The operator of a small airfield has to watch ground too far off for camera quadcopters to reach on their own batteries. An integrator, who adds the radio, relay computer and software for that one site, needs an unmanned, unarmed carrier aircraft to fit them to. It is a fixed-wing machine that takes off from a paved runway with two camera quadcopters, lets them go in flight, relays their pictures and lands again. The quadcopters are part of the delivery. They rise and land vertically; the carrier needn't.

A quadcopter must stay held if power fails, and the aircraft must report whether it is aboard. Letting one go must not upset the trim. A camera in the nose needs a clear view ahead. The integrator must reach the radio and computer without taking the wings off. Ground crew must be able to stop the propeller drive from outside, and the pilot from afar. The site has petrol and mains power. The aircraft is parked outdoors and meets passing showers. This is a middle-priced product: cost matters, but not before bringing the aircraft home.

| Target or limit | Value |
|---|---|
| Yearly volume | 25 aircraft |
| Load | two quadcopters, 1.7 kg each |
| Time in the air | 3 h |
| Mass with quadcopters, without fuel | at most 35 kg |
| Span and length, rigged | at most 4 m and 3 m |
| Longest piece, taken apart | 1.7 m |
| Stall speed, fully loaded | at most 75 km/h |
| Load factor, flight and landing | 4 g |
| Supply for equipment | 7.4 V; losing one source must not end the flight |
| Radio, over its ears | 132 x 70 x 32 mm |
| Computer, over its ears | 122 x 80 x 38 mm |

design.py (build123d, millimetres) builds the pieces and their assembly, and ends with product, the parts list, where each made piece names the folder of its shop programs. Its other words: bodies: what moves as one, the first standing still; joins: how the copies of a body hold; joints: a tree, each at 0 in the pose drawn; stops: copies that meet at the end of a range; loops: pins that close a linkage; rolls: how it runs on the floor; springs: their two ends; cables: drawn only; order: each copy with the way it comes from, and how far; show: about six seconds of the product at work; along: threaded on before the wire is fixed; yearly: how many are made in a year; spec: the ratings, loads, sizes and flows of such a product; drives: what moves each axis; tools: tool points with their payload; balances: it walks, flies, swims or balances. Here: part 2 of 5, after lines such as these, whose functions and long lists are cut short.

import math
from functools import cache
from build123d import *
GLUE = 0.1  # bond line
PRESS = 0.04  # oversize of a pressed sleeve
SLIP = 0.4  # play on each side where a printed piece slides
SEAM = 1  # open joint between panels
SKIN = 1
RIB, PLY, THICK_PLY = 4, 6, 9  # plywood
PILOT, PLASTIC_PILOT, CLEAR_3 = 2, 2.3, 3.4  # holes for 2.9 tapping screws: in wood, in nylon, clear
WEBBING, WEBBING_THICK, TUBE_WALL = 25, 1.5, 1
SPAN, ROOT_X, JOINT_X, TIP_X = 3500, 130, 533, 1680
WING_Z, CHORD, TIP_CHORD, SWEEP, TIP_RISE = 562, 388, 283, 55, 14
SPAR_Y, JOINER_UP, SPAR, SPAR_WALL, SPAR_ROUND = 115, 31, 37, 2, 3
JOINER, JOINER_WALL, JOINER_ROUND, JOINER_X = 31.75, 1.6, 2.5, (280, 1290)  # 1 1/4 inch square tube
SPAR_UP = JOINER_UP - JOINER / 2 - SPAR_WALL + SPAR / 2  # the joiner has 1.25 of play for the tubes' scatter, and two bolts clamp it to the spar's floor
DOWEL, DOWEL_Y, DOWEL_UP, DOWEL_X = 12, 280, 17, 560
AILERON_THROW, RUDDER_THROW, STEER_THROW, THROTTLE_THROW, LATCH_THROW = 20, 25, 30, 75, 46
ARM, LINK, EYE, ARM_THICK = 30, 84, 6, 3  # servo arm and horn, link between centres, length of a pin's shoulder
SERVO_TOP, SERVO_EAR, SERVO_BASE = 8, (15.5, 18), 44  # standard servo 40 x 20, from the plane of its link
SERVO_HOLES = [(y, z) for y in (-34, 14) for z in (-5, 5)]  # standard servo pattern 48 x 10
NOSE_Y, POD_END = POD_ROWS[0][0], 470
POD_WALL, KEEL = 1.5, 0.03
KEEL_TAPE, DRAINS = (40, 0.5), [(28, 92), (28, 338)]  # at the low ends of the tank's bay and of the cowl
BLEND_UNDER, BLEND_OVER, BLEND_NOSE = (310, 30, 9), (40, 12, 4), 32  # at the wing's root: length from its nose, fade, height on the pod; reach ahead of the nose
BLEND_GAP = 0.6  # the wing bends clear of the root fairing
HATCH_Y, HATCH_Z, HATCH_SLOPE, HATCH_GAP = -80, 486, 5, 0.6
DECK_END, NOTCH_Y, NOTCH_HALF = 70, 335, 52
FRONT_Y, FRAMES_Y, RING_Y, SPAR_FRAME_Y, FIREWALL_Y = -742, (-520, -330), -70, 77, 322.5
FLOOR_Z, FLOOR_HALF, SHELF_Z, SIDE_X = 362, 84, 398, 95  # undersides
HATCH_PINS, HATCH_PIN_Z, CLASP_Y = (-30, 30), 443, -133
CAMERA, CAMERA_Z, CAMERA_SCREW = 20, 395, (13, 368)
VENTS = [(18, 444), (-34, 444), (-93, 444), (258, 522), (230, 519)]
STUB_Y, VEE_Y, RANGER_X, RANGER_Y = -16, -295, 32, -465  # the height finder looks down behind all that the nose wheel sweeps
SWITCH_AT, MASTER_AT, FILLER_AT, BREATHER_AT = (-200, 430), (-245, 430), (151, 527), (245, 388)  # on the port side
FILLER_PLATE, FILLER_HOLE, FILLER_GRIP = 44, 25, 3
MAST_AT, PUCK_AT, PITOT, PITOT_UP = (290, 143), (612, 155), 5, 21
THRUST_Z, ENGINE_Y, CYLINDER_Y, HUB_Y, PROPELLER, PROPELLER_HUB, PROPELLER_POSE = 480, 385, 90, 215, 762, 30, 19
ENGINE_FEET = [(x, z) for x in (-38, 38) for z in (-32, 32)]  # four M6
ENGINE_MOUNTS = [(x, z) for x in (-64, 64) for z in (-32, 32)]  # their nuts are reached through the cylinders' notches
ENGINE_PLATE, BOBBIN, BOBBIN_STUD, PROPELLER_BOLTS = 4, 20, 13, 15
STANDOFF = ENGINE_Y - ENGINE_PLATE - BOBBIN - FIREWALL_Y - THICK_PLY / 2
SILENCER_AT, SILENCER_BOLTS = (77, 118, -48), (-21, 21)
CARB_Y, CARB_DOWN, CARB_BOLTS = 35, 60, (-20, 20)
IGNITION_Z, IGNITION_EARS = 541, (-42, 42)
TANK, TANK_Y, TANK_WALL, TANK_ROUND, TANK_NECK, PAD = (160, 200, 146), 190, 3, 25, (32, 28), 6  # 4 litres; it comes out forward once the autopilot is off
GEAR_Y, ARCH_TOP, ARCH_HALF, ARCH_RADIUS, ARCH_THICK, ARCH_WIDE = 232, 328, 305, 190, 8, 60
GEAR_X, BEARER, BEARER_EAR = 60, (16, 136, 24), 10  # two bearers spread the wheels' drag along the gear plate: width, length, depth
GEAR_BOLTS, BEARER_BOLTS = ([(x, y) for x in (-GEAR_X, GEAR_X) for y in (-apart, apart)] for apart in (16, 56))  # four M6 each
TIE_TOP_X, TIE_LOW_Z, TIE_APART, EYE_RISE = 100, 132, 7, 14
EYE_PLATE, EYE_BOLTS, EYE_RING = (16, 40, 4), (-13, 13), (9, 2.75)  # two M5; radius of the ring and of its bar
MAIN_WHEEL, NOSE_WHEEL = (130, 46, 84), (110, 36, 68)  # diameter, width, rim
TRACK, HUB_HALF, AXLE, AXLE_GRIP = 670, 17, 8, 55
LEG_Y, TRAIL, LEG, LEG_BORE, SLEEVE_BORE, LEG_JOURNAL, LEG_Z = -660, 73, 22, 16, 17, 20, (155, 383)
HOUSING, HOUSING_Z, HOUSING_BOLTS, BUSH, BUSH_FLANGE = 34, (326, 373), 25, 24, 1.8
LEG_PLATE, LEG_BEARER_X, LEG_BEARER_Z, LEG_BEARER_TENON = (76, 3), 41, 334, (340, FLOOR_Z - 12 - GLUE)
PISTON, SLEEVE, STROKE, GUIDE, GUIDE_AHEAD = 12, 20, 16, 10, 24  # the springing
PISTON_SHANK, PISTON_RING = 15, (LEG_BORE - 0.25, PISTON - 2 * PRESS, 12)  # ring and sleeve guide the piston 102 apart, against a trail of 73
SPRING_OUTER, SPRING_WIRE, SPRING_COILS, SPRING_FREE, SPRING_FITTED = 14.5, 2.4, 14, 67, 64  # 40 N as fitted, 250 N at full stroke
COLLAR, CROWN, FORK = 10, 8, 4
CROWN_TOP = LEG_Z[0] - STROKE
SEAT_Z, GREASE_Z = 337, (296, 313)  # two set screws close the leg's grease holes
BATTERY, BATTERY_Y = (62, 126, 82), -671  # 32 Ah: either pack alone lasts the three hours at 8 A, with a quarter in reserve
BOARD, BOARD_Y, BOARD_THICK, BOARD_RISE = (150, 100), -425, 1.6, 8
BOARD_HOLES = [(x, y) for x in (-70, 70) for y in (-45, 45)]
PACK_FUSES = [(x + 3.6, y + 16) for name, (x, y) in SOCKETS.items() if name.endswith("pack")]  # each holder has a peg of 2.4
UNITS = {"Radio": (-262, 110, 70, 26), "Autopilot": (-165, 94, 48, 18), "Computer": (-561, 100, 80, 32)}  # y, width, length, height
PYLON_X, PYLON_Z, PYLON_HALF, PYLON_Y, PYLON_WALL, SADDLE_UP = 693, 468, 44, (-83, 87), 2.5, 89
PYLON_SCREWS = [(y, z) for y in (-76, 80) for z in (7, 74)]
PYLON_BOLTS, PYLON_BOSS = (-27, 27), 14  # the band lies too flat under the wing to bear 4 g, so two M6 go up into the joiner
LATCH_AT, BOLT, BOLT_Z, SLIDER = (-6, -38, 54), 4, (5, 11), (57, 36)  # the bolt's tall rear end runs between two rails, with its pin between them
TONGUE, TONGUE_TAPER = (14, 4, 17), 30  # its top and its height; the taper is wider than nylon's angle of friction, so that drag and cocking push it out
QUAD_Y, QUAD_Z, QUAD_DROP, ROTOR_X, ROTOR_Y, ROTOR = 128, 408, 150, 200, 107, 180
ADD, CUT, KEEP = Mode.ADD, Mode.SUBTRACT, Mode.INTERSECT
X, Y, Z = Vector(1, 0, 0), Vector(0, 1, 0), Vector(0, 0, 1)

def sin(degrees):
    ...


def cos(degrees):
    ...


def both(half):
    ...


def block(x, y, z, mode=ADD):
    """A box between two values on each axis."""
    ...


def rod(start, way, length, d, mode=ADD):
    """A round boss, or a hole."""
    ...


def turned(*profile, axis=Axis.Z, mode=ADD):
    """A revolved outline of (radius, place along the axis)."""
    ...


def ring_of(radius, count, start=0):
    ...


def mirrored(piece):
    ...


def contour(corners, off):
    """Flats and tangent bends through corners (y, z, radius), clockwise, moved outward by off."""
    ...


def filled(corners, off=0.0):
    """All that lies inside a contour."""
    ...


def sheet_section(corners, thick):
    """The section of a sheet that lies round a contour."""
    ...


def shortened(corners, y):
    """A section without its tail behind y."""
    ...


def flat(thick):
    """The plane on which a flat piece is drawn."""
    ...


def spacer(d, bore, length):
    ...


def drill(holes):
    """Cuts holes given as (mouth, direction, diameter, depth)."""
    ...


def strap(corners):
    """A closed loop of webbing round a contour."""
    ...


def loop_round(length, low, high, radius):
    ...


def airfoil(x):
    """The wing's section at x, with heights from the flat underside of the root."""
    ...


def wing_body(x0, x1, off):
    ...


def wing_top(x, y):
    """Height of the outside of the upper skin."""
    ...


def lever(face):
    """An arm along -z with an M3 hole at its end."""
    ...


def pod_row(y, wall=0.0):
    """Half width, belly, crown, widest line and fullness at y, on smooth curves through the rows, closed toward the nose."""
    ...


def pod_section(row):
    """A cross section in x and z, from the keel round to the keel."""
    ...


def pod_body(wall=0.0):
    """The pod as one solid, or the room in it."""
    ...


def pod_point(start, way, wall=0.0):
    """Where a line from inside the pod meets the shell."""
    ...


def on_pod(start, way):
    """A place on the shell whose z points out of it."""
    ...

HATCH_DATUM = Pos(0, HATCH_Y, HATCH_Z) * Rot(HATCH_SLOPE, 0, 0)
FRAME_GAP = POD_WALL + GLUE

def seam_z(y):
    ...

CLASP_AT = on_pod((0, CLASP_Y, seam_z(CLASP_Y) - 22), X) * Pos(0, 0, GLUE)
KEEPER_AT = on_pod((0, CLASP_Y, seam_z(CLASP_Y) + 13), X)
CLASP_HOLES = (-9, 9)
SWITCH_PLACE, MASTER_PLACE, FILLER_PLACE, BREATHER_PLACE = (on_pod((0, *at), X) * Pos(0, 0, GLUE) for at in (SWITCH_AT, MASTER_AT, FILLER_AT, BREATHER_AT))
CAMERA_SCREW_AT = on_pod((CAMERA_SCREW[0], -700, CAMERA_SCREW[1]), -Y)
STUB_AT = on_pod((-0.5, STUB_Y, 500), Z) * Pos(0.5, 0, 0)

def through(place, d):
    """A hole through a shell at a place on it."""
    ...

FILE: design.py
def pod_holes(side):
    """Drilled in both halves; the port half also takes the switches, the filler, the tank's vent and the height finder's lead."""
    holes = [((0, NOSE_Y - 1, CAMERA_Z), Y, CAMERA, 9), through(CAMERA_SCREW_AT, CLEAR_3), through(STUB_AT, 8)]
    holes += [(pod_point((x, y, 400), -Z) - Z * 2, Z, d, 8) for x, y, d in [(0, LEG_Y, LEG + 2), (0, VEE_Y, 16)] + [(x, y, 6) for x, y in DRAINS] + [(x, GEAR_Y + y, 17) for x, y in GEAR_BOLTS if x > 0]]
    holes += [through(on_pod((0, y, z), X), 6) for y, z in VENTS] + [through(CLASP_AT * Pos(0, z, 0), CLEAR_3) for z in CLASP_HOLES]
    if side > 0:
        holes += [through(place, d) for place, d in ((SWITCH_PLACE, 12.2), (MASTER_PLACE, 12.2), (FILLER_PLACE, FILLER_HOLE), (BREATHER_PLACE, 8))]
        holes += [(pod_point((RANGER_X, RANGER_Y, 400), -Z) - Z * 2, Z, 8, 8)]
    return holes


@cache
def pod_openings():
    """Seen from the side: the hatch's opening, the saddle for the wing, and the notch for the cylinder."""
    tail = airfoil(0)[0][0] + 15
    with BuildSketch() as openings:
        with Locations(Pos(HATCH_Y, HATCH_Z) * Rot(0, 0, HATCH_SLOPE) * Pos(SEAM / 2, -SEAM / 2)):
            Rectangle(800, 300, align=(Align.MAX, Align.MIN))
        with Locations((0, WING_Z)):
            add(filled(airfoil(0), SKIN + 0.2))
        Polygon((DECK_END, WING_Z + 20), (tail - 60, WING_Z - SKIN - 0.2), (tail, WING_Z - SKIN - 0.2), (tail, 680), (DECK_END, 680), align=None)
        fillet([v for v in vertices() if abs(v.X - tail) < 0.1 and v.Y < WING_Z], 13)
        with Locations((NOTCH_Y + 150, THRUST_Z + 2)):
            SlotOverall(300, 2 * NOTCH_HALF)
    return openings.sketch


@cache
def pod_shell():
    with BuildPart() as shell:
        add(pod_body())
        add(pod_body(POD_WALL), mode=CUT)
    return shell.part


@cache
def make_pod_half(side=1):
    with BuildPart() as half:
        add(pod_shell())
        block((0.8 * GLUE, 200), (NOSE_Y - 10, POD_END), (300, 700), KEEP)
        extrude(Plane.YZ.offset(-10) * pod_openings(), amount=200, mode=CUT)
        drill(pod_holes(side))
    return half.part if side > 0 else mirrored(half.part)


@cache
def make_keel_tape():
    """Laid wet over the inside of the joint between the halves"""
    (width, thick), front, back = KEEL_TAPE, FRONT_Y + PLY, POD_END - 2
    sections = []
    for k in range(25):
        under = [pod_point((x, front + (back - front) * (k / 24) ** 1.5, 400), -Z, FRAME_GAP + GLUE) for x in (-width / 2, 0, width / 2)]
        sections.append(Wire.make_polygon(under + [point + Z * thick for point in under[::-1]]))
    with BuildPart() as tape:
        add(Solid.make_loft(sections, ruled=True))
        drill([((0, LEG_Y, 300), Z, LEG + 4, 50), ((0, VEE_Y, 300), Z, 18, 50)])
    return tape.part


@cache
def make_filler_plate():
    """Takes the filler's nut and its drips off the shell"""
    out = Plane(FILLER_PLACE)
    with BuildPart() as plate:
        rod(out.origin + out.z_dir * FILLER_GRIP, -out.z_dir, 10, FILLER_PLATE)
        chamfer(plate.edges().sort_by(Axis.X)[-1], 1.5)
        add(pod_body(-GLUE), mode=CUT)
        rod(out.origin + out.z_dir, -out.z_dir, FILLER_GRIP + 1, FILLER_HOLE - 2 * SLIP)
        rod(out.origin + out.z_dir * 5, -out.z_dir, 10, 12.3, CUT)
    return plate.part


@cache
def make_root_fairing(side=1):
    """Blends the pod into the wing's nose and underside, and covers the joint between them. It is bonded to the pod alone, so that the wing bends free of it."""
    skin, lip, sunk, sections = Wire(contour(airfoil(0), SKIN)), 1.7, 3, []
    nose = skin.param_at_point((0, PITOT_UP))
    for along in [-BLEND_UNDER[0] * (math.sinh(k / 8) / math.sinh(3)) for k in range(24, 0, -1)] + [BLEND_OVER[0] * k / 10 for k in range(11)]:
        _, fade, least = BLEND_UNDER if along < 0 else BLEND_OVER
        high, share = least + (BLEND_NOSE - least) / (1 + (along / fade) ** 2) ** 2, nose + along / skin.length
        point, out = skin @ share, Z.cross(skin % (share - 0.004) + skin % (share + 0.004)).normalized()
        start, out = Vector(0, point.X, WING_Z + point.Y), Vector(0, out.X, out.Y)
        corner, top, end = pod_point(start, X), pod_point(start + out * high, X), start + X * (ROOT_X - GLUE)
        blend = Edge.make_bezier(end + out * lip, corner + (X + out) * lip, top + X * lip)
        sections.append(Wire([blend, *Wire.make_polygon([top + X * lip, top - X * sunk, corner - (X + out) * sunk, end - out * sunk, end + out * lip], close=False).edges()]))
    with BuildPart() as fairing:
        add(Solid.make_loft(sections))
        extrude(Pos(0, 0, WING_Z) * (Plane.YZ * filled(airfoil(0), SKIN + BLEND_GAP)), amount=ROOT_X + 1, mode=CUT)
        add(pod_body(-2 * GLUE), mode=CUT)
    return fairing.part if side > 0 else mirrored(fairing.part)


@cache
def make_vent_grommet():
    under = -POD_WALL - 3 * GLUE
    with BuildPart() as grommet:
        turned((2.5, under - 1.5), (5, under - 1.5), (5, under), (4, under), (4, 0), (6, 0), (6, 1.5), (2.5, 1.5))
    return grommet.part


def hatch_holes():
    places = (HATCH_DATUM.inverse() * handed(side, KEEPER_AT) for side in both(1))
    return [through(place, CLEAR_3) for place in places]


@cache
def make_hatch():
    """The domed cover, built on its seam."""
    with BuildPart() as hatch:
        add(pod_shell().moved(HATCH_DATUM.inverse()))
        block(both(200), (-800, -HATCH_GAP), (HATCH_GAP, 300), KEEP)
        drill(hatch_holes())
    return hatch.part


def former(y, thick, low=300, high=700):
    """The pod's inside at y between two heights."""
    a, b = (pod_row(y + step, FRAME_GAP) for step in both(thick / 2))
    row = (min(a[0], b[0]), max(a[1], b[1]), min(a[2], b[2]), (a[3] + b[3]) / 2, min(a[4], b[4]), min(a[5], b[5]))
    with BuildSketch() as outline:
        add(Face(pod_section(row)))
        with Locations((0, (low + high) / 2)):
            Rectangle(400, high - low, mode=KEEP)
        if y > FRONT_Y:  # room for the keel's tape
            opening(both(KEEL_TAPE[0] / 2 + 1), 300, row[1] + 2)
    return outline.sketch


def opening(across, low, high, radius=0.0, mode=CUT):
    """A window or mortise in a sketch, between two values each way."""
    with Locations((sum(across) / 2, (low + high) / 2)):
        size = across[1] - across[0], high - low
        RectangleRounded(*size, radius, mode=mode) if radius else Rectangle(*size, mode=mode)


def mortise(across, low, high):
    opening((across[0] - GLUE, across[1] + GLUE), low - GLUE, high + GLUE)


def holes_at(points, d):
    with Locations(*points):
        Circle(d / 2, mode=CUT)


FLOOR_TENON, SIDE_TENONS, GEAR_TENON = both(30), ((390, 430), (490, 530)), (160, 280)
BOX_Y = (SPAR_FRAME_Y + PLY / 2, FIREWALL_Y - THICK_PLY / 2)
FRAME_TOP = WING_Z - SKIN - 0.2
SILL = 16


@cache
def make_nose_frame():
    """Its tongue takes the hatch's two pins"""
    with BuildPart() as frame:
        with BuildSketch(flat(PLY)):
            add(former(FRONT_Y, PLY, high=seam_z(FRONT_Y) - 2))
            opening(both(45), 410, HATCH_PIN_Z + 12, 6, ADD)
            mortise(FLOOR_TENON, FLOOR_Z, FLOOR_Z + PLY)
            mortise(FLOOR_TENON, SHELF_Z, SHELF_Z + PLY)
            for x in both(LEG_BEARER_X):
                mortise((x - PLY / 2 - GLUE, x + PLY / 2 + GLUE), *LEG_BEARER_TENON)
            opening(both(25), 376, 390, 5)
            holes_at([(x, HATCH_PIN_Z) for x in HATCH_PINS], 6.3)
        extrude(amount=PLY)
    return frame.part


@cache
def make_bay_frame(y):
    """Carries the floor and the sills; the front one has a bar for the battery shelf"""
    with BuildPart() as frame:
        with BuildSketch(flat(PLY)):
            add(former(y, PLY, high=seam_z(y - PLY / 2) - PLY - GLUE))
            opening(both(FLOOR_HALF + 14), FLOOR_Z - GLUE, 600, 12)
            opening(both(55), 336, FLOOR_Z - 12, 5)
            if y == FRAMES_Y[0]:
                opening(both(FLOOR_HALF + 16), SHELF_Z - 12, SHELF_Z - GLUE, mode=ADD)
        extrude(amount=PLY)
    return frame.part


@cache
def make_ring_frame():
    with BuildPart() as frame:
        with BuildSketch(flat(PLY)):
            add(former(RING_Y, PLY))
            opening(both(FLOOR_HALF + 14), FLOOR_Z - GLUE, 490, 12)
            with Locations((0, 470)):
                Ellipse(FLOOR_HALF + 13, 100, mode=CUT)
            opening(both(55), 339, FLOOR_Z - 12, 5)
        extrude(amount=PLY)
    return frame.part


def side_mortises():
    for x in both(SIDE_X):
        for low, high in SIDE_TENONS:
            mortise((x - PLY / 2 - GLUE, x + PLY / 2 + GLUE), low, high)


@cache
def make_spar_frame():
    with BuildPart() as frame:
        with BuildSketch(flat(PLY)):
            add(former(SPAR_FRAME_Y, PLY, high=FRAME_TOP))
            side_mortises()
            mortise(FLOOR_TENON, FLOOR_Z, FLOOR_Z + PLY)
            opening(both(TANK[0] / 2 + 2), 380, 548, 14)
        extrude(amount=PLY)
    return frame.part


FIREWALL_WAYS = [(-66, 540), (45, 400)]  # leads, fuel hose


@cache
def make_firewall():
    with BuildPart() as wall:
        with BuildSketch(flat(THICK_PLY)):
            add(former(FIREWALL_Y, THICK_PLY, high=FRAME_TOP))
            side_mortises()
            holes_at([(x, THRUST_Z + z) for x, z in ENGINE_MOUNTS], 6.6)
            holes_at([(x, IGNITION_Z) for x in IGNITION_EARS], PILOT)
            holes_at(FIREWALL_WAYS, 14)
        extrude(amount=THICK_PLY)
    return wall.part


@cache
def make_grommet():
    half = THICK_PLY / 2
    with BuildPart() as grommet:
        turned((5.6, -half - 1.5), (8, -half - 1.5), (8, -half), (7, -half), (7, half), (9, half), (9, half + 1.5), (5.6, half + 1.5))
    return grommet.part


@cache
def make_side_plate():
    """Joins the gear plate to the spar and the dowel"""
    front, back = BOX_Y[0] + GLUE, BOX_Y[1] - GLUE
    with BuildPart() as plate:
        with BuildSketch(flat(PLY)):
            with Locations((0, WING_Z)):
                add(filled(shortened(airfoil(0), 340), -GLUE))
            opening((front, back), FLOOR_Z - 8, 700, mode=KEEP)
            opening((front, back), FLOOR_Z - 8, WING_Z + 10, mode=ADD)
            for low, high in SIDE_TENONS:
                opening((BOX_Y[0] - PLY, BOX_Y[1] + THICK_PLY), low, high, mode=ADD)
            mortise(GEAR_TENON, FLOOR_Z, FLOOR_Z + THICK_PLY)
            with Locations((SPAR_Y, WING_Z + SPAR_UP)):
                RectangleRounded(SPAR + 2 * GLUE, SPAR + 2 * GLUE, 2.5, mode=CUT)
            holes_at([(DOWEL_Y, WING_Z + DOWEL_UP)], DOWEL + 2 * GLUE)
            opening((146, 230), WING_Z + 2, WING_Z + 38, 6)
            for across in ((112, 190), (212, 290)):
                opening(across, 400, 535, 14)
        extrude(amount=PLY)
    return plate.part


TANK_STRAP = TANK[1] + 0.2


@cache
def make_gear_plate():
    half = SIDE_X - PLY / 2 - GLUE
    with BuildPart() as plate:
        with BuildSketch(flat(THICK_PLY)):
            opening(both(half), BOX_Y[0] + GLUE, BOX_Y[1] - GLUE, mode=ADD)
            opening(both(SIDE_X + PLY / 2), *GEAR_TENON, mode=ADD)
            holes_at([(x, GEAR_Y + y) for x, y in BEARER_BOLTS], 8)
            opening(both(15), TANK_Y - TANK_STRAP / 2 - 4, TANK_Y - TANK_STRAP / 2)
            opening(both(15), TANK_Y + TANK_STRAP / 2, TANK_Y + TANK_STRAP / 2 + 4)
        extrude(amount=THICK_PLY)
    return plate.part


def unit_ears(name):
    _, width, length, _ = UNITS[name]
    return [(x, y) for x in both(width / 2 + 6) for y in both(length / 2 - 7)]


STEER_SERVO_Y, STEER_MOUNT = LEG_Y + LINK + 10, (28, 60)  # middle of the servo's case
FLOOR_WAYS = [(0, VEE_Y - 16), (28, -538)]


@cache
def make_floor():
    front, back = FRONT_Y + PLY / 2 + GLUE, SPAR_FRAME_Y - PLY / 2 - GLUE
    with BuildPart() as floor:
        with BuildSketch(flat(PLY)):
            Polygon((-60, front), (60, front), (FLOOR_HALF, front + 70), (FLOOR_HALF, back), (-FLOOR_HALF, back), (-FLOOR_HALF, front + 70), align=None)
            opening(FLOOR_TENON, FRONT_Y - PLY / 2, SPAR_FRAME_Y + PLY / 2, mode=ADD)
            holes_at([(0, LEG_Y)], HOUSING + 0.4)
            holes_at([(x, LEG_Y + y) for x, y in ring_of(HOUSING_BOLTS, 4, 45)], 5.5)
            mortise(both(STEER_MOUNT[0] / 2 + GLUE), *(STEER_SERVO_Y + y for y in both(STEER_MOUNT[1] / 2 + GLUE)))
            holes_at([(x, BOARD_Y + y) for x, y in BOARD_HOLES] + [(x, UNITS[name][0] + y) for name in ("Radio", "Autopilot") for x, y in unit_ears(name)], PILOT)
            holes_at(FLOOR_WAYS, 14)
            opening(both(55), BOARD_Y - 40, BOARD_Y + 40, 12)
        extrude(amount=PLY)
    return floor.part


@cache
def make_leg_bearer():
    """Stands under the floor beside the nose leg, and takes the leg's moment to two frames"""
    front, back = FRONT_Y + PLY / 2, FRAMES_Y[0] - PLY / 2
    with BuildPart() as bearer:
        with BuildSketch(flat(PLY)):
            opening((front + GLUE, back - GLUE), LEG_BEARER_Z, FLOOR_Z - GLUE, mode=ADD)
            opening((front - PLY, back + PLY), *LEG_BEARER_TENON, mode=ADD)
        extrude(amount=PLY)
    return bearer.part


@cache
def make_leg_plate():
    """Spreads the pull of the leg housing's screws over the floor"""
    d, thick = LEG_PLATE
    with BuildPart() as plate:
        with BuildSketch():
            Circle(d / 2)
            Circle(HOUSING / 2 + 0.2, mode=CUT)
            holes_at(ring_of(HOUSING_BOLTS, 4, 45), 5.5)
        extrude(amount=thick)
    return plate.part


@cache
def make_steering_mount():
    """Bonded into the floor from below; it takes the servo's screws"""
    (width, length), top = STEER_MOUNT, SERVO_EAR[1]
    with BuildPart() as mount:
        for grow, start in ((0, top), (6, top + PLY + GLUE)):
            block((start, top + 10), [y - 10 for y in both(length / 2 + grow)], both(width / 2 + grow))
        block((0, SERVO_BASE), (-30 - SLIP, 10 + SLIP), both(10 + SLIP), CUT)
        drill([((top, y, z), X, PLASTIC_PILOT, 10) for y, z in SERVO_HOLES])
    return mount.part


PACK_STRAPS = both(32)


@cache
def make_battery_shelf():
    """The packs stand on its front, and the computer behind them"""
    half, (y, _, length, _) = BATTERY[0] + GLUE, UNITS["Computer"]
    with BuildPart() as shelf:
        with BuildSketch(flat(PLY)):
            opening(both(half), FRONT_Y + PLY / 2 + GLUE, y, mode=ADD)
            opening(both(half + 6), y - length / 2 - 6, FRAMES_Y[0] + PLY, 4, ADD)
            opening(FLOOR_TENON, FRONT_Y - PLY / 2, FRONT_Y + 10, mode=ADD)
            for middle in (LEG_Y - 14, STEER_SERVO_Y - 6):  # the way to the leg's and the servo's screws
                opening(both(40), middle - 40, middle + 40, 10)
            holes_at([(x, y + dy) for x, dy in unit_ears("Computer")], PILOT)
        extrude(amount=PLY)
    return shelf.part


def rail(low, front, back):
    """A strip along the inside of the shell, at a height over the hatch's seam."""
    seam = Plane(HATCH_DATUM)
    stations = [front + (back - front) * (k / 16) ** 1.6 for k in range(17)]
    edge = [(min(pod_point(seam.from_local_coords((0, y, z)), X, FRAME_GAP).X for z in (low, low + PLY)), y) for y in stations]
    with BuildPart() as strip:
        with BuildSketch(flat(PLY)):
            with BuildLine():
                outer, inner = Spline(edge), Spline([(x - SILL, y) for x, y in edge])
                Line(outer @ 0, inner @ 0)
                Line(outer @ 1, inner @ 1)
            make_face()
        extrude(amount=PLY)
    return strip.part


@cache
def make_sill():
    return rail(-PLY, -660, 5)


@cache
def make_hatch_rail():
    return rail(0, -650, -22)


HATCH_FRONT_Y, HATCH_BOW_Y = FRONT_Y - PLY - 0.3, -99


@cache
def make_hatch_former():
    with BuildPart() as frame:
        with BuildSketch(flat(PLY)):
            add(former(HATCH_FRONT_Y, PLY, low=seam_z(HATCH_FRONT_Y) + 2))
            holes_at([(x, HATCH_PIN_Z) for x in HATCH_PINS], 6.1)
            holes_at([(0, 485)], 50)
        extrude(amount=PLY)
    return frame.part


@cache
def make_hatch_bow():
    with BuildPart() as bow:
        with BuildSketch(flat(RIB)):
            add(former(HATCH_BOW_Y, RIB, low=seam_z(HATCH_BOW_Y) + 1))
            add(Face(pod_section(pod_row(HATCH_BOW_Y, SILL))), mode=CUT)
        extrude(amount=RIB)
    return bow.part


CLAW_AT = CLASP_AT.inverse() * KEEPER_AT * Pos(0, -3.5, 4.6)


@cache
def make_clasp():
    """An over-centre clip, shut: its claw pulls the keeper down."""
    with BuildPart() as clasp:
        block(both(5), both(13), (0, 1.5))
        block(both(5), both(5), (1.5, 7))
        for x in ((-5, -3.5), (3.5, 5)):
            block(x, (-13, CLAW_AT.position.Y), (4.5, 7))
        with Locations(CLAW_AT):
            Box(10, 2, 4.8)
        drill([((0, y, 0), Z, CLEAR_3, 2) for y in CLASP_HOLES])
    return clasp.part


@cache
def make_clasp_pad():
    """Bonded inside the shell for the clip's screws"""
    with BuildPart() as pad:
        with BuildSketch(flat(PLY)):
            RectangleRounded(24, 28, 3)
            holes_at([(0, y) for y in CLASP_HOLES], PILOT)
        extrude(amount=PLY)
    return pad.part


@cache
def make_keeper():
    with BuildPart() as keeper:
        block(both(5), (-8, 4), (0, 1.5))
        block(both(3.2), (-8, -4.5), (1.5, 7))
        rod((0, 0, 0), Z, 2, CLEAR_3, CUT)
    return keeper.part


@cache
def make_camera_bracket():
    with BuildPart() as bracket:
        block(both(21), (NOSE_Y - 2, NOSE_Y + 26), (CAMERA_SCREW[1] - 7, CAMERA_Z + 15))
        add(pod_body(POD_WALL + GLUE), mode=KEEP)
        rod((0, NOSE_Y - 2, CAMERA_Z), Y, 30, CAMERA - 0.4, CUT)
        drill([(*through(handed(side, CAMERA_SCREW_AT), PLASTIC_PILOT)[:3], 14) for side in both(1)])
    return bracket.part


@cache
def make_camera():
    with BuildPart() as camera:
        turned((0, -2), (6, -1), (7, -3), (CAMERA / 2 - 0.3, -3), (CAMERA / 2 - 0.3, 26), (0, 26), axis=Axis.Y)
        block(both(13), (26, 42), both(13))
    return camera.part


def belly_pad(x, y, width, length, low):
    """A block that is bonded under the belly."""
    with BuildSketch() as outline:
        RectangleRounded(width, length, 5)
    extrude(Pos(x, y, low) * outline.sketch, amount=25)
    add(pod_body(-GLUE), mode=CUT)
    block(both(2), (y - length, y + length), (pod_row(y)[1] - 1.5, 400), CUT)  # room for the keel's seam


VEE_Z, VEE_WAY, VEE_FOOT, RANGER_Z = 302, Vector(0.72, 0, -0.7).normalized(), 14, 315


@cache
def make_vee_base():
    with BuildPart() as base:
        belly_pad(0, VEE_Y, 64, 46, VEE_Z)
        block(both(18), (VEE_Y - 12, VEE_Y + 12), (VEE_Z + 10, 330), CUT)
        for side in both(1):
            way = Vector(side * VEE_WAY.X, 0, VEE_WAY.Z)
            foot = Vector(side * VEE_FOOT, VEE_Y, VEE_Z + 4)
            rod(foot, way, 16, 14)
            rod(foot + way * 2, way, 15, 9.2, CUT)
            rod(foot - way * 12, way, 15, 5, CUT)
    return base.part


@cache
def make_whip():
    with BuildPart() as whip:
        turned((0, 0), (4.5, 0), (4.5, 45), (3, 158), (0, 160))
    return whip.part


@cache
def make_ranger_pad():
    with BuildPart() as pad:
        belly_pad(RANGER_X, RANGER_Y, 46, 24, RANGER_Z)
        rod((RANGER_X, RANGER_Y, RANGER_Z), Z, 20, 8, CUT)
    return pad.part


@cache
def make_ranger():
    with BuildPart() as ranger:
        with BuildSketch():
            RectangleRounded(42, 18, 4)
        extrude(amount=-5)
        for x in both(11):
            rod((x, 0, -5), -Z, 4, 13)
    return ranger.part


@cache
def make_stub_antenna():
    with BuildPart() as stub:
        turned((0, -6), (3.2, -6), (3.2, 0), (13, 0), (13, 52), (11, 54), (0, 54))  # SMA jack
    return stub.part


MAST_WAY, MAST_LONG = Vector(0, sin(48), cos(48)), 62


@cache
def make_antenna_mast():
    top = wing_top(0, MAST_AT[1])
    with BuildPart() as mast:
        rod(Vector(0, MAST_AT[1], top) - MAST_WAY * 20, MAST_WAY, MAST_LONG + 20, 26)
        with BuildSketch(Plane.XY.offset(top - 8)):
            with Locations((0, MAST_AT[1] - 4)):
                SlotOverall(66, 34, rotation=90)
        extrude(amount=11)
        rod(Vector(0, MAST_AT[1], top) - MAST_WAY * 20, MAST_WAY, MAST_LONG + 20, 14.2, CUT)
        extrude(Plane.YZ * filled(airfoil(0), SKIN + GLUE), amount=30, both=True, mode=CUT)
    return mast.part


@cache
def make_mast_antenna():
    with BuildPart() as antenna:
        turned((0, -15), (7, -15), (7, 0), (10, 0), (9, 42), (7, 44), (0, 44))
    return antenna.part


@cache
def make_puck():
    with BuildPart() as puck:
        Cylinder(14, 20, align=(Align.CENTER, Align.CENTER, Align.MIN))
        fillet(puck.edges().sort_by(Axis.Z)[-1], 3)
    return puck.part


@cache
def make_pitot():
    with BuildPart() as pitot:
        turned((0.6, 42), (1.2, 42), (PITOT / 2, 36), (PITOT / 2, -26), (0.6, -26))
    return pitot.part


@cache
def make_switch():
    with BuildPart() as switch:
        turned((0, -22), (6, -22), (6, 0), (9, 0), (9, 2), (4, 3), (1.5, 4), (2.2, 15), (0, 16))  # M12 x 0.75
    return switch.part


@cache
def make_filler():
    """It shuts by itself when the pump's probe is drawn out."""
    with BuildPart() as filler:
        turned((1.25, -24), (2, -24), (2, -16), (6, -16), (6, 0), (9, 0), (9, 1.5), (8, 2.5), (3, 2.5), (3, 0), (0, 0), (0, -10), (1.25, -10))  # M12 x 0.75, for hose of 3 bore
    return filler.part


@cache
def make_battery():
    with BuildPart() as pack:
        Box(*BATTERY, align=(Align.CENTER, Align.CENTER, Align.MIN))
        fillet(pack.edges().filter_by(Axis.Y), 5)
    return pack.part


def make_battery_strap():
    return strap(loop_round(2 * BATTERY[0] + 2 * GLUE, -PLY, BATTERY[2], 5))


@cache
def make_power_board():
    with BuildPart() as board:
        with BuildSketch():
            Rectangle(*BOARD)
            holes_at(BOARD_HOLES, 3.2)
            holes_at(PACK_FUSES, 2.4)
        extrude(amount=BOARD_THICK)
    return board.part


BOARD_SPACER = (7, 3.3, BOARD_RISE)


def make_board_spacer():
    return spacer(*BOARD_SPACER)


@cache
def make_unit(name):
    """A bought box of electronics on a base with four ears."""
    _, width, length, height = UNITS[name]
    with BuildPart() as unit:
        with BuildSketch():
            RectangleRounded(width + 22, length, 4)
            holes_at(unit_ears(name), CLEAR_3)
        extrude(amount=3)
        with BuildSketch():
            RectangleRounded(width, length, 4)
        extrude(amount=height)
        if name == "Autopilot":  # the damped cube with the inertial units
            with BuildSketch(Plane.XY.offset(height)) as cube:
                Rectangle(38, 38)
                chamfer(cube.vertices(), 5)
            extrude(amount=22)
        else:
            with BuildSketch(Plane.XY.offset(height)):
                with GridLocations(8, 1, 11, 1):
                    Rectangle(2, length - 10)
            extrude(amount=6)
    return unit.part


# ---------------------------------------------------------------- power plant

PLUG_AT, PLUG_WAY = Vector(134, CYLINDER_Y, -14), Vector(cos(35), 0, -sin(35))


@cache
def make_engine():
    """Crankcase and cylinders of the flat twin; y = 0 is the face of its back plate."""
    sx, sy, sz = SILENCER_AT
    with BuildPart() as engine:
        fins = [point for x in range(46, 110, 7) for point in ((29, x), (40, x), (40, x + 2.5), (29, x + 2.5))]
        turned((0, 0), (29, 0), *fins, (29, 114), (40, 114), (40, 119), (33, 132), (20, 138), (0, 138), axis=Axis(Y * CYLINDER_Y, X))
        for z in range(-28, 29, 8):  # fins of the head
            block((120, 140), (CYLINDER_Y - 45, CYLINDER_Y + 45), (z - 2.2, z + 2.2), CUT)
        rod((110, CYLINDER_Y, 0), X, 22, 34)
        rod(PLUG_AT - PLUG_WAY * 14, PLUG_WAY, 40, 10)
        block((sx - 28, sx + 28), (CYLINDER_Y, sy + 8), (sz, -22))
        mirror(about=Plane.YZ)
        turned((0, 6), (38, 6), (38, 135), (26, 165), (22, HUB_Y - 22), (0, HUB_Y - 22), axis=Axis.Y)
        with BuildSketch(Plane.XZ):
            RectangleRounded(98, 86, 11)
        extrude(amount=-10)
        block(both(26), (CARB_Y - 18, CARB_Y + 18), (20 - CARB_DOWN, -20))
        drill([((x, 0, z), Y, 6, 10) for x, z in ENGINE_FEET] + [((0, HUB_Y - 22, 0), -Y, 20.1, 60)])
        drill([((side * sx + x, sy, sz), Z, 5, 12) for side in both(1) for x in SILENCER_BOLTS] + [((x, CARB_Y, 20 - CARB_DOWN), Z, 5, 12) for x in CARB_BOLTS])
    return engine.part


@cache
def make_crankshaft():
    """Its propeller flange has a pilot of 10 and six M5; z = 0 is the flange's face."""
    with BuildPart() as shaft:
        turned((0, -81.9), (10, -81.9), (10, -21.9), (20, -21.9), (24, -12), (24, 0), (5, 0), (5, PROPELLER_HUB + 4), (0, PROPELLER_HUB + 4))
        drill([((x, y, 0), -Z, 5, 13) for x, y in ring_of(PROPELLER_BOLTS, 6)])
    return shaft.part

def blades(diameter, pitch, hub, rows, hand=1):
    """Two twisted blades along x. Rows: share of the radius, chord, thickness."""
    sections = []
    for share, chord, thick in rows:
        r = share * diameter / 2
        twist = hand * min(math.degrees(math.atan(pitch / (2 * math.pi * r))), 22)
        sections.append(Plane.YZ.offset(r).location * Pos(0, hub / 2) * Rot(0, 0, twist) * Face(Wire([Edge.make_ellipse(chord / 2, thick / 2)])))
    blade = Solid.make_loft([section.outer_wire() for section in sections])
    add([blade, blade.rotate(Axis.Z, 180)])


@cache
def make_propeller():
    with BuildPart() as propeller:
        blades(PROPELLER, 254, PROPELLER_HUB, [(0.04, 42, 24), (0.2, 44, 17), (0.4, 52, 12), (0.6, 52, 9), (0.8, 43, 6), (0.93, 31, 4), (1, 14, 2)], -1)
        rod((0, 0, 0), Z, PROPELLER_HUB, 60)
        drill([((0, 0, -1), Z, 10.1, 40)] + [((x, y, -1), Z, 5.3, 40) for x, y in ring_of(PROPELLER_BOLTS, 6)])
    return propeller.part


WASHER_PLATE, WASHER_BORE = (48, 5), 10.2
WASHER_HOLES = [((x, y, WASHER_PLATE[1]), -Z, 5.5, WASHER_PLATE[1]) for x, y in ring_of(PROPELLER_BOLTS, 6)]


@cache
def make_propeller_washer():
    d, thick = WASHER_PLATE
    with BuildPart() as washer:
        turned((WASHER_BORE / 2, 0), (d / 2, 0), (d / 2, thick - 1.5), (d / 2 - 1.5, thick), (WASHER_BORE / 2, thick))
        drill(WASHER_HOLES)
    return washer.part


SILENCER_DEEP = 60


@cache
def make_silencer():
    """A can across the aircraft with its pipe straight down; z = 0 is its flange."""
    with BuildPart() as can:
        turned((0, -48), (14, -45), (23, -39), (26, -30), (26, 30), (23, 39), (14, 45), (0, 48), axis=Axis((0, 0, -30), X))
        block(both(28), both(8), (-SILENCER_DEEP, 0))
        rod((0, 0, -30), -Z, 164, 30)
        drill([((0, 0, -194), Z, 28, 130)] + [((x, 0, 0), -Z, 5.5, SILENCER_DEEP) for x in SILENCER_BOLTS])
    return can.part


@cache
def make_plug_cap():
    with BuildPart() as cap:
        turned((0, 8), (9, 8), (9, 32), (6, 36), (0, 36))
        rod((0, 0, 26), -Y, 20, 10)
        rod((0, 0, 8), Z, 18, 9.7, CUT)
    return cap.part


@cache
def make_carburettor():
    with BuildPart() as body:
        block(both(26), both(17), (-15, 20))
        rod((0, 0, -15), -Z, 24, 24)  # air filter
        rod((26, 0, 0), X, 8, 5)  # fuel nipple
        drill([((x, 0, -15), Z, 5.5, 35) for x in CARB_BOLTS] + [((0, -17, 0), Y, 5.1, 30)])
    return body.part


@cache
def make_throttle_shaft():
    """In the plane of its link."""
    with BuildPart() as shaft:
        lever(EYE / 2)
        rod((EYE / 2, 0, 0), X, SERVO_EAR[0] + CARB_Y + 12.9 - EYE / 2, 5)
        rod((SERVO_EAR[0] + CARB_Y - 17.1, 0, 0), -X, 4, 9)
    return shaft.part


@cache
def make_engine_plate():
    """Carries the throttle's servo too, so that the engine's rocking on its bobbins doesn't move the throttle"""
    (x, z), rim, middle = ENGINE_MOUNTS[-1], 12, 10 - LINK
    with BuildPart() as plate:
        with BuildSketch(flat(ENGINE_PLATE)):
            RectangleRounded(2 * (x + rim), 2 * (z + rim), rim - 2)
            opening((middle - 33, middle + 33), -CARB_DOWN - 11, 8 - z - rim, 5, ADD)
            opening((middle - 20.3, middle + 20.3), -CARB_DOWN - 20, 10.3 - CARB_DOWN, 2)
            for across in (both(28), (50, 100), (-100, -50)):
                opening(across, *both(z - rim), 6)
            holes_at(ENGINE_MOUNTS + ENGINE_FEET, 6.6)
            holes_at([(-LINK - y, up - CARB_DOWN) for y, up in SERVO_HOLES], 3)  # M3
        extrude(amount=ENGINE_PLATE)
    return plate.part


STANDOFF_D, STANDOFF_TAP = 20, 16


@cache
def make_standoff():
    with BuildPart() as standoff:
        rod((0, 0, 0), Z, STANDOFF, STANDOFF_D)
        chamfer(standoff.edges().filter_by(GeomType.CIRCLE), 0.5)
        drill([((0, 0, 0), Z, 5, STANDOFF), ((0, 0, 0), Z, 6, STANDOFF_TAP), ((0, 0, STANDOFF), -Z, 6, STANDOFF_TAP)])  # M6 at both ends
    return standoff.part


@cache
def make_bobbin():
    with BuildPart() as bobbin:
        half = [(0, -BOBBIN_STUD), (3, -BOBBIN_STUD), (3, 0), (10, 0), (10, 2)]
        turned(*half, (8.5, BOBBIN / 2), *[(r, BOBBIN - z) for r, z in half[::-1]])
    return bobbin.part


@cache
def make_ignition():
    with BuildPart() as box:
        with BuildSketch():
            RectangleRounded(96, 16, 4)
            holes_at([(x, 0) for x in IGNITION_EARS], CLEAR_3)
        extrude(amount=2)
        with BuildSketch():
            RectangleRounded(70, 30, 4)
        extrude(amount=38)
    return box.part


def tank_body(wall=0):
    with BuildPart() as body:
        Box(*(size - 2 * wall for size in TANK))
        fillet(body.edges(), TANK_ROUND - wall)
    return body.part


TANK_HOLE = ((*TANK_NECK, TANK[2] / 2), -Z, 24, TANK_WALL + 2)


@cache
def make_tank():
    with BuildPart() as tank:
        add(tank_body())
        add(tank_body(TANK_WALL), mode=CUT)
        drill([TANK_HOLE])
    return tank.part


BUNG_NIPPLES = ring_of(6.5, 3, 90)  # feed with clunk and filter, fill, vent


@cache
def make_bung():
    """Drawn as its screw has swelled it: 0.5 into the tank's hole all round, with a bead behind the wall."""
    with BuildPart() as bung:
        turned((0, -12), (11, -12), (13, -5), (12.5, -TANK_WALL), (12.5, 0), (15, 0), (15, 4), (0, 4))
        for x, y in BUNG_NIPPLES:
            rod((x, y, 4), Z, 8, 4)  # for hose of 3 bore
            rod((x, y, -12), Z, 24, 2.5, CUT)
    return bung.part


@cache
def make_tank_pad():
    with BuildPart() as pad:
        with BuildSketch(flat(PAD)):
            RectangleRounded(TANK[0] + 12, TANK[1] - 8, 12)
            holes_at([(x, GEAR_Y + y - TANK_Y) for x, y in BEARER_BOLTS], 22)
        extrude(amount=PAD)
    return pad.part


def make_tank_strap():
    return strap(loop_round(TANK_STRAP, -TANK[2] / 2 - PAD - THICK_PLY, TANK[2] / 2, TANK_ROUND))


# ---------------------------------------------------------------- landing gear

ARCH_INSIDE = (ARCH_HALF - ARCH_THICK, ARCH_TOP - ARCH_THICK)
ARCH_FOOT = MAIN_WHEEL[0] / 2 - 20
ARCH_SECTION = [(-ARCH_INSIDE[0], ARCH_FOOT, 0), (-ARCH_INSIDE[0], ARCH_INSIDE[1], ARCH_RADIUS - ARCH_THICK),
                (*ARCH_INSIDE, ARCH_RADIUS - ARCH_THICK), (ARCH_INSIDE[0], ARCH_FOOT, 0)]
ARCH_HOLES = [((y, x, ARCH_TOP), -Z, 6.6, ARCH_THICK) for x, y in GEAR_BOLTS]
ARCH_HOLES += [((y - side * TIE_APART, side * ARCH_HALF, TIE_LOW_Z), Y * -side, 5.5, ARCH_THICK) for side in both(1) for y in EYE_BOLTS]
ARCH_HOLES += [((0, side * ARCH_HALF, MAIN_WHEEL[0] / 2), Y * -side, AXLE + 0.1, ARCH_THICK) for side in both(1)]
ARCH_TAPS = [((y + side * TIE_APART, side * TIE_TOP_X, ARCH_TOP), -Z, 5, ARCH_THICK) for side in both(1) for y in EYE_BOLTS]


@cache
def make_arch():
    with BuildPart() as arch:  # a rolled aluminium spring, with its width along x
        extrude(Plane.YZ * sheet_section(ARCH_SECTION, ARCH_THICK), amount=ARCH_WIDE / 2, both=True)
        fillet(arch.edges().filter_by(Axis.Y).group_by(Axis.Z)[0], 18)
        drill(ARCH_HOLES + ARCH_TAPS)
    return arch.part


VENT_CLIPS, CLIP_UP = (24, 54), 4.5  # the tank's vent runs down the outside of the port leg


def on_arch(angle):
    """A place on the outside of the port leg, so many degrees down its bend; x runs down the leg."""
    return Pos(ARCH_HALF - ARCH_RADIUS, BREATHER_AT[0], ARCH_TOP - ARCH_RADIUS) * Rot(0, angle, 0) * Pos(0, 0, ARCH_RADIUS)


@cache
def make_hose_clip():
    with BuildPart() as clip:
        block(both(5), both(7), (0, 1.5))
        block(both(3), both(3.7), (1.5, CLIP_UP + 2))
        rod((-3, 0, CLIP_UP), X, 6, 5, CUT)
    return clip.part


BEARER_TAPS = [((y, -BEARER[2], 0), Y, 6, BEARER[2]) for _, y in GEAR_BOLTS[:2]]
BEARER_HOLES = [((y, 0, 0), -Y, 6.6, BEARER_EAR) for _, y in BEARER_BOLTS[:2]]
GEAR_SPACER = (16, 6.6, FLOOR_Z - BEARER[2] - ARCH_TOP)  # passes through the shell, metal on metal at both ends


@cache
def make_gear_bearer():
    width, length, depth = BEARER
    half = [(length / 2, 0), (length / 2, -BEARER_EAR), (44, -BEARER_EAR), (26, -depth)]
    with BuildPart() as bearer:
        with BuildSketch(flat(width)) as side:
            Polygon(*half, *[(-y, z) for y, z in half[::-1]], align=None)
            fillet([v for v in side.vertices() if abs(abs(v.X) - half[2][0]) < 0.1], 8)
        extrude(amount=width)
        drill(BEARER_TAPS + BEARER_HOLES)
    return bearer.part


def make_gear_spacer():
    return spacer(*GEAR_SPACER)


@cache
def make_tee_nut():
    with BuildPart() as nut:
        turned((3, -8), (3.95, -8), (3.95, 0), (9.5, 0), (9.5, 1.5), (3, 1.5))
    return nut.part


@cache
def make_eye_plate():
    """Its ring lies in the plane of the tie's pull."""
    width, length, thick = EYE_PLATE
    with BuildPart() as plate:
        with BuildSketch():
            RectangleRounded(width, length, 5)
            holes_at([(0, y) for y in EYE_BOLTS], 5.5)
        extrude(amount=thick)
        with Locations(Pos(0, 0, EYE_RISE) * Rot(90, 0, 0)):
            Torus(*EYE_RING)
        block(both(6), both(2.4), (thick, thick + 2.5))
    return plate.part


TIE_ENDS = Vector(-TIE_TOP_X, 0, ARCH_INSIDE[1] - EYE_RISE), Vector(ARCH_INSIDE[0] - EYE_RISE, 0, TIE_LOW_Z)


@cache
def make_tie():
    """Chain and turnbuckle, along x from the centre of one eye to the other."""
    length, wire, long, pitch = (TIE_ENDS[1] - TIE_ENDS[0]).length, 3, 26, 23.4
    reach = EYE_RING[0] - EYE_RING[1] - wire / 2 - 0.05
    link = Solid.sweep(Wire.make_circle(wire / 2, Plane((long / 2, 4.5, 0), z_dir=X)), chain_path(long))
    first, last = [reach + k * pitch for k in range(9)], [length - reach - long - k * pitch for k in range(3)]
    start, end = first[-1] + long - 0.5, last[-1] + 0.5
    with BuildPart() as tie:
        for k, x in [*enumerate(first), *enumerate(last)]:
            add(link.moved(Pos(x, 0, 0) * Rot(90 * (k % 2), 0, 0)))
        rod((start, 0, 0), X, end - start, 5)
        middle = (start + end) / 2
        turned((0, middle - 40), (3.5, middle - 40), (5, middle - 32), (5, middle + 32), (3.5, middle + 40), (0, middle + 40), axis=Axis.X)
    return tie.part


def chain_path(long):
    with BuildSketch() as path:
        with Locations((long / 2, 0)):
            SlotOverall(long, 9)
    return path.wire()


@cache
def make_hub(rim):
    with BuildPart() as hub:
        half = [(9, HUB_HALF - 7), (10.97, HUB_HALF - 7), (10.97, HUB_HALF), (15, HUB_HALF), (17, 6), (rim / 2 - 7, 6), (rim / 2 - 3, HUB_HALF), (rim / 2, HUB_HALF)]
        turned(*half, *[(r, -z) for r, z in half[::-1]])  # seats for two 608 bearings
        drill([((x, y, -20), Z, rim / 4 - 10, 40) for x, y in ring_of(rim / 4 + 5, 6)])
    return hub.part


@cache
def make_tyre(d, width, rim, knobs=0):
    with BuildPart() as tyre:
        with BuildSketch(Plane.XZ) as section:
            with Locations(((d + rim) / 4, 0)):
                Rectangle((d - rim) / 2, width)
            fillet(section.vertices().group_by(Axis.X)[-1], 14)
            chamfer(section.vertices().group_by(Axis.X)[0], width / 2 - HUB_HALF)
        revolve(axis=Axis.Z)
        for z, start in ((13, 0), (-13, 9)) if knobs else ():
            with Locations((0, 0, z)), PolarLocations(d / 2, knobs, start):
                Box(12, 5, 18, mode=CUT)
    return tyre.part


AXLE_HEAD, AXLE_THREAD, AXLE_SHANK = (13, 5), 12, AXLE - 0.03  # with its nickel the shank is 7.99, and slides through the bearings


@cache
def make_axle():
    with BuildPart() as axle:
        with BuildSketch(Plane.XY.offset(1)):
            RegularPolygon(AXLE_HEAD[0] / 2, 6, major_radius=False)
        extrude(amount=AXLE_HEAD[1])
        end = -AXLE_GRIP - AXLE_THREAD
        turned((0, 1), (6, 1), (6, 0), (AXLE_SHANK / 2, 0), (AXLE_SHANK / 2, end + 0.8), (AXLE_SHANK / 2 - 0.8, end), (0, end))  # 608 bore, M8
    return axle.part


BEARING_SPACER, WHEEL_SPACER, FORK_SPACER = 2 * HUB_HALF - 14, TRACK / 2 - HUB_HALF - ARCH_HALF, AXLE_GRIP / 2 - FORK - HUB_HALF
AXLE_SPACER = (12, AXLE + 0.2)


def make_axle_spacer(length):
    return spacer(*AXLE_SPACER, length)


HOUSING_FLANGE = (64, FLOOR_Z - 8, FLOOR_Z)
HOUSING_TAPS = [((x, y, FLOOR_Z), -Z, 5, 8) for x, y in ring_of(HOUSING_BOLTS, 4, 45)]
BUSH_SIZES = (30, 16, BUSH + 2 * PRESS, LEG_JOURNAL + 0.2)  # flange, length, seat, bore, which closes by 0.1 as it is pressed in


@cache
def make_leg_housing():
    (low, high), (flange, under, top) = HOUSING_Z, HOUSING_FLANGE
    with BuildPart() as housing:
        turned((BUSH / 2, low), (HOUSING / 2 - 0.5, low), (HOUSING / 2, low + 0.5), (HOUSING / 2, under), (flange / 2, under), (flange / 2, top),
               (HOUSING / 2, top), (HOUSING / 2, high - 0.5), (HOUSING / 2 - 0.5, high), (BUSH / 2, high))
        drill(HOUSING_TAPS)
    return housing.part


@cache
def make_leg_bush():
    with BuildPart() as bush:
        flange, length, seat, bore = BUSH_SIZES
        turned((bore / 2, 0), (flange / 2, 0), (flange / 2, BUSH_FLANGE), (seat / 2, BUSH_FLANGE), (seat / 2, length - 0.5), (seat / 2 - 0.5, length), (bore / 2, length))
    return bush.part


LEG_SHOULDER, SEAT_PIN_Z = HOUSING_Z[0] - BUSH_FLANGE - 0.05, SEAT_Z + 13
SEAT, SLEEVE_SIZES = (LEG_BORE - 0.3, 22), (SLEEVE_BORE + PRESS, PISTON + 0.1, SLEEVE)
LEG_HOLE, SEAT_HOLE = ((0, -LEG_JOURNAL / 2, SEAT_PIN_Z), Y, 2.98, LEG_JOURNAL), ((0, -SEAT[0] / 2, SEAT_PIN_Z - SEAT_Z), Y, 3.05, SEAT[0])  # for a dowel pin of 3, between the bushes
GREASE_TAPS = [((0, -LEG / 2, z), Y, 4, 4) for z in GREASE_Z]
KEY_FLAT, STEERING_ARM = 15, 8  # collar and steering arm each have a flat for an M4 screw that goes on through the tube's wall
KEY_HOLES = [((0, LEG / 2, LEG_Z[0] + COLLAR / 2), -Y, 4.1, 4), ((-LEG_JOURNAL / 2, 0, LEG_Z[1] - STEERING_ARM / 2), X, 4.1, 4)]
SLEEVE_HOLE = ((0, SLEEVE_SIZES[0] / 2, COLLAR / 2), -Y, 4.5, 4)  # the collar's screw also pins the sleeve


@cache
def make_leg_tube():
    low, high = LEG_Z
    with BuildPart() as tube:
        turned((LEG_BORE / 2, low + SLEEVE), (SLEEVE_BORE / 2, low + SLEEVE), (SLEEVE_BORE / 2, low), (LEG / 2, low), (LEG / 2, LEG_SHOULDER), (LEG_JOURNAL / 2, LEG_SHOULDER), (LEG_JOURNAL / 2, high - 0.5),
               (LEG_JOURNAL / 2 - 0.5, high), (LEG_BORE / 2, high))
        drill([LEG_HOLE, *KEY_HOLES, *GREASE_TAPS])
    return tube.part


@cache
def make_leg_sleeve():
    with BuildPart() as sleeve:
        add(spacer(*SLEEVE_SIZES))
        drill([SLEEVE_HOLE])
    return sleeve.part


@cache
def make_spring_seat():
    with BuildPart() as seat:
        rod((0, 0, 0), Z, SEAT[1], SEAT[0])
        chamfer(seat.edges().sort_by(Axis.Z)[-1], 0.5)
        drill([SEAT_HOLE])
    return seat.part


def make_leg_spring():
    return spacer(SPRING_OUTER, SPRING_OUTER - 2 * SPRING_WIRE, SPRING_FITTED)


STUD, PISTON_TOP, GUIDE_LONG = CROWN + FORK, SEAT_Z - SPRING_FITTED - CROWN_TOP, STROKE + COLLAR + 1


@cache
def make_piston():
    """z = 0 is its shoulder on the crown; the step to its shank is the rebound stop."""
    step, ring = STROKE + SLEEVE, PISTON_TOP - PISTON_RING[2]
    with BuildPart() as piston:
        turned((0, -STUD - 11), (3.2, -STUD - 11), (4, -STUD - 10.2), (4, 0), (PISTON / 2, 0), (PISTON / 2, step), (PISTON_SHANK / 2, step), (PISTON_SHANK / 2, ring),
               (PISTON / 2, ring), (PISTON / 2, PISTON_TOP - 0.5), (PISTON / 2 - 0.5, PISTON_TOP), (0, PISTON_TOP))  # M8
    return piston.part


@cache
def make_piston_ring():
    with BuildPart() as ring:
        add(spacer(*PISTON_RING))
        chamfer(ring.edges().filter_by(GeomType.CIRCLE).group_by(SortBy.RADIUS)[-1], 0.5)
    return ring.part


@cache
def make_guide_pin():
    with BuildPart() as pin:
        turned((0, -STUD - 9), (2.4, -STUD - 9), (3, -STUD - 8.4), (3, 0), (GUIDE / 2, 0), (GUIDE / 2, GUIDE_LONG - 1), (GUIDE / 2 - 1, GUIDE_LONG), (0, GUIDE_LONG))  # M6
    return pin.part


def collar(thick, bore, guide):
    with BuildPart() as piece:
        with BuildSketch():
            with Locations((0, -GUIDE_AHEAD / 2)):
                SlotCenterToCenter(GUIDE_AHEAD, 32, rotation=90)
            holes_at([(0, 0)], bore)
            holes_at([(0, -GUIDE_AHEAD)], guide)
        extrude(amount=thick)
    return piece.part


COLLAR_BORES, COLLAR_TAP = (LEG + 0.05, GUIDE + 0.1), ((0, KEY_FLAT, COLLAR / 2), -Y, 4, 5)


@cache
def make_leg_collar():
    with BuildPart() as piece:
        add(collar(COLLAR, *COLLAR_BORES))
        block(both(20), (KEY_FLAT, 20), (0, COLLAR), CUT)
        drill([COLLAR_TAP])  # M4
    return piece.part


def make_crown():
    return collar(CROWN, 8.1, 6.1)


FORK_HALF, FORK_DROP = AXLE_GRIP / 2 - FORK, CROWN_TOP - STUD - NOSE_WHEEL[0] / 2
FORK_SECTION = [(-FORK_HALF, -FORK_DROP - 20, 0), (-FORK_HALF, 0, 6), (FORK_HALF, 0, 6), (FORK_HALF, -FORK_DROP - 20, 0)]
FORK_HOLES = [((0, 0, FORK), -Z, 8.4, FORK), ((-GUIDE_AHEAD, 0, FORK), -Z, 6.6, FORK), ((TRAIL, -AXLE_GRIP / 2, -FORK_DROP), Y, AXLE + 0.1, AXLE_GRIP)]


@cache
def make_fork():
    """Bent from one plate; x runs aft, and z = 0 is the underside of its top."""
    with BuildPart() as fork:
        extrude(Plane.YZ * sheet_section(FORK_SECTION, FORK), amount=100, both=True)
        with BuildSketch(Plane.XZ) as side:
            with BuildLine():
                Polyline((18, -20), (18, 8), (-8, 8), (-8, -20))
                Spline((-8, -20), (28, -60), (TRAIL, -FORK_DROP - 10), tangents=((0.3, -1), (1, -0.25)))
                ThreePointArc((TRAIL, -FORK_DROP - 10), (TRAIL + 10, -FORK_DROP), (TRAIL + 3, -FORK_DROP + 9.5))
                Spline((TRAIL + 3, -FORK_DROP + 9.5), (40, -45), (18, -20))
            make_face()
        extrude(amount=40, both=True, mode=KEEP)
        with BuildSketch():  # tongue for the guide pin
            with Locations((-GUIDE_AHEAD / 2, 0)):
                SlotCenterToCenter(GUIDE_AHEAD, 22)
        extrude(amount=FORK)
        drill(FORK_HOLES)
    return fork.part


STEERING_BORE, STEERING_TAP = LEG_JOURNAL + 0.05, ((-KEY_FLAT, 0, STEERING_ARM / 2), X, 4, 6)


@cache
def make_steering_arm():
    with BuildPart() as arm:
        with BuildSketch():
            Circle(16)
            Polygon((0, -10), (ARM, -5), (ARM, 5), (0, 10), align=None)
            with Locations((ARM, 0)):
                Circle(5)
            fillet([v for v in vertices() if 10 < v.X < 20 and abs(v.Y) > 1], 5)
            opening((-20, -KEY_FLAT), -10, 10)
            holes_at([(0, 0)], STEERING_BORE)
            holes_at([(ARM, 0)], 3)  # M3
        extrude(amount=STEERING_ARM)
        drill([STEERING_TAP])  # M4
    return arm.part


# ---------------------------------------------------------------- pylons

LATCH_PIN = (LATCH_AT[1] - ARM * sin(LATCH_THROW / 2) + LINK, LATCH_AT[2] - ARM * cos(LATCH_THROW / 2))
LATCH_STROKE = 2 * ARM * sin(LATCH_THROW / 2)
BOLT_NOSE, GUIDE_Y, GUIDE_TOP, SENSOR_X = -14, (-18, 26), TONGUE[2] + 1, 5
SADDLE_Y = (PYLON_Y[0] - 5, PYLON_Y[1] + 8)
PYLON_LEAD = (0, 52)  # the socket for its lead, in the inboard wall


def tongue(foot, low, high, play=0.0, mode=ADD):
    """The tapered tongue of a quadcopter, or its pocket, between two heights over the pylon's foot."""
    sections = []
    for z in (low, high):
        grow = 2 * ((TONGUE[2] - z) * sin(TONGUE_TAPER) + play) / cos(TONGUE_TAPER)
        sections.append(Wire.make_rect(TONGUE[0] + grow, TONGUE[1] + grow, Plane.XY.offset(foot + z)))
    add(Solid.make_loft(sections, ruled=True), mode=mode)


@cache
def make_pylon(side=1):
    """Open to the outboard side; a band round the wing passes under its saddle, and two bosses reach up to the joiner."""
    inner, wall, (lx, ly, lz) = PYLON_HALF - PYLON_WALL, PYLON_WALL, LATCH_AT
    with BuildPart() as pylon:
        block((-PYLON_HALF, inner), PYLON_Y, (0, SADDLE_UP))
        fillet(pylon.edges().filter_by(Axis.Z).group_by(Axis.X)[0], 5)
        with BuildSketch():
            with Locations((0, PYLON_Y[0])):
                Ellipse(14, 11)
        extrude(amount=SADDLE_UP - 14)
        with BuildSketch(Plane.XY.offset(SADDLE_UP)):
            opening(both(PYLON_HALF + 7), *SADDLE_Y, 8, ADD)
        extrude(amount=16)
        add(wing_body(PYLON_X - 60, PYLON_X + 60, SKIN + 0.05).moved(Pos(-PYLON_X, -QUAD_Y, WING_Z - PYLON_Z)), mode=CUT)
        block((-inner, inner), (PYLON_Y[0] + wall, PYLON_Y[1] - wall), (wall, SADDLE_UP), CUT)
        block(both(WEBBING / 2 + 1), (SADDLE_Y[0], SADDLE_Y[1]), (SADDLE_UP - 3, SADDLE_UP), CUT)
        for x in PYLON_BOLTS:
            rod((x, SPAR_Y - QUAD_Y, SADDLE_UP), Z, WING_Z + JOINER_UP - JOINER / 2 - PYLON_Z - SADDLE_UP, PYLON_BOSS)
            rod((x, SPAR_Y - QUAD_Y, 0), Z, 2 * SADDLE_UP, 6.8, CUT)  # through the floor too, for the key
        for y, z in PYLON_SCREWS:
            block((inner - 12, inner), (y - 5, y + 5), (z - 5, z + 5))
        for y in ((ly - 38.5, ly - 30.3), (ly + 10.3, ly + 18.5)):  # posts for the servo
            block((-inner, lx + SERVO_EAR[0]), y, (lz - 9.5, lz + 9.5))
        side_face, rear = -BOLT / 2 - SLIP, PYLON_Y[1] - wall
        block(both(22), GUIDE_Y, (0, GUIDE_TOP))
        block((1, 22), both(12), (GUIDE_TOP, GUIDE_TOP + 3))  # carries the sensor
        block(both(6), (GUIDE_Y[1], rear), (0, BOLT_Z[1]))  # lower rail
        block((-inner, 6), (GUIDE_Y[1], rear), (SLIDER[1] - 3, SLIDER[1] + 4))  # upper rail
        block((side_face, 6), (GUIDE_Y[1], SLIDER[0] + LATCH_STROKE), (BOLT_Z[0], SLIDER[1] + SLIP), CUT)  # its end stops the open bolt
        block(both(-side_face), (BOLT_NOSE, 0), (BOLT_Z[0], BOLT_Z[1] + SLIP), CUT)
        block((side_face, 22), (TONGUE[1], GUIDE_Y[1]), (BOLT_Z[0], BOLT_Z[1] + SLIP), CUT)  # the bolt comes in from the open side
        tongue(0, 0, GUIDE_TOP, SLIP, CUT)
        drill([((inner, y, z), -X, PLASTIC_PILOT, 10) for y, z in PYLON_SCREWS] + [((lx + SERVO_EAR[0], ly + y, lz + z), -X, PLASTIC_PILOT, 10) for y, z in SERVO_HOLES])
        rod((-PYLON_HALF, *PYLON_LEAD), X, 10, 13)
        drill([((SENSOR_X, 0, GUIDE_TOP), Z, 4, 3), ((-PYLON_HALF, *PYLON_LEAD), X, 8.2, 10), ((-PYLON_HALF, LATCH_PIN[0] - LINK, LATCH_PIN[1]), X, 8, wall + 1)])  # the last lets the link's pin in
    return pylon.part if side > 0 else mirrored(pylon.part)


@cache
def make_pylon_cover(side=1):
    inner = PYLON_HALF - PYLON_WALL
    with BuildPart() as cover:
        block((inner, PYLON_HALF), PYLON_Y, (0, SADDLE_UP - 0.3))
        block((BOLT / 2 + SLIP, inner), (12, 66), (BOLT_Z[0] + SLIP, BOLT_Z[1]))  # these keep the bolt in its rails
        block((BOLT / 2 + SLIP, inner), (40, 66), (SLIDER[1] - 4, SLIDER[1]))
        drill([((inner, y, z), X, CLEAR_3, PYLON_WALL) for y, z in PYLON_SCREWS])
    return cover.part if side > 0 else mirrored(cover.part)
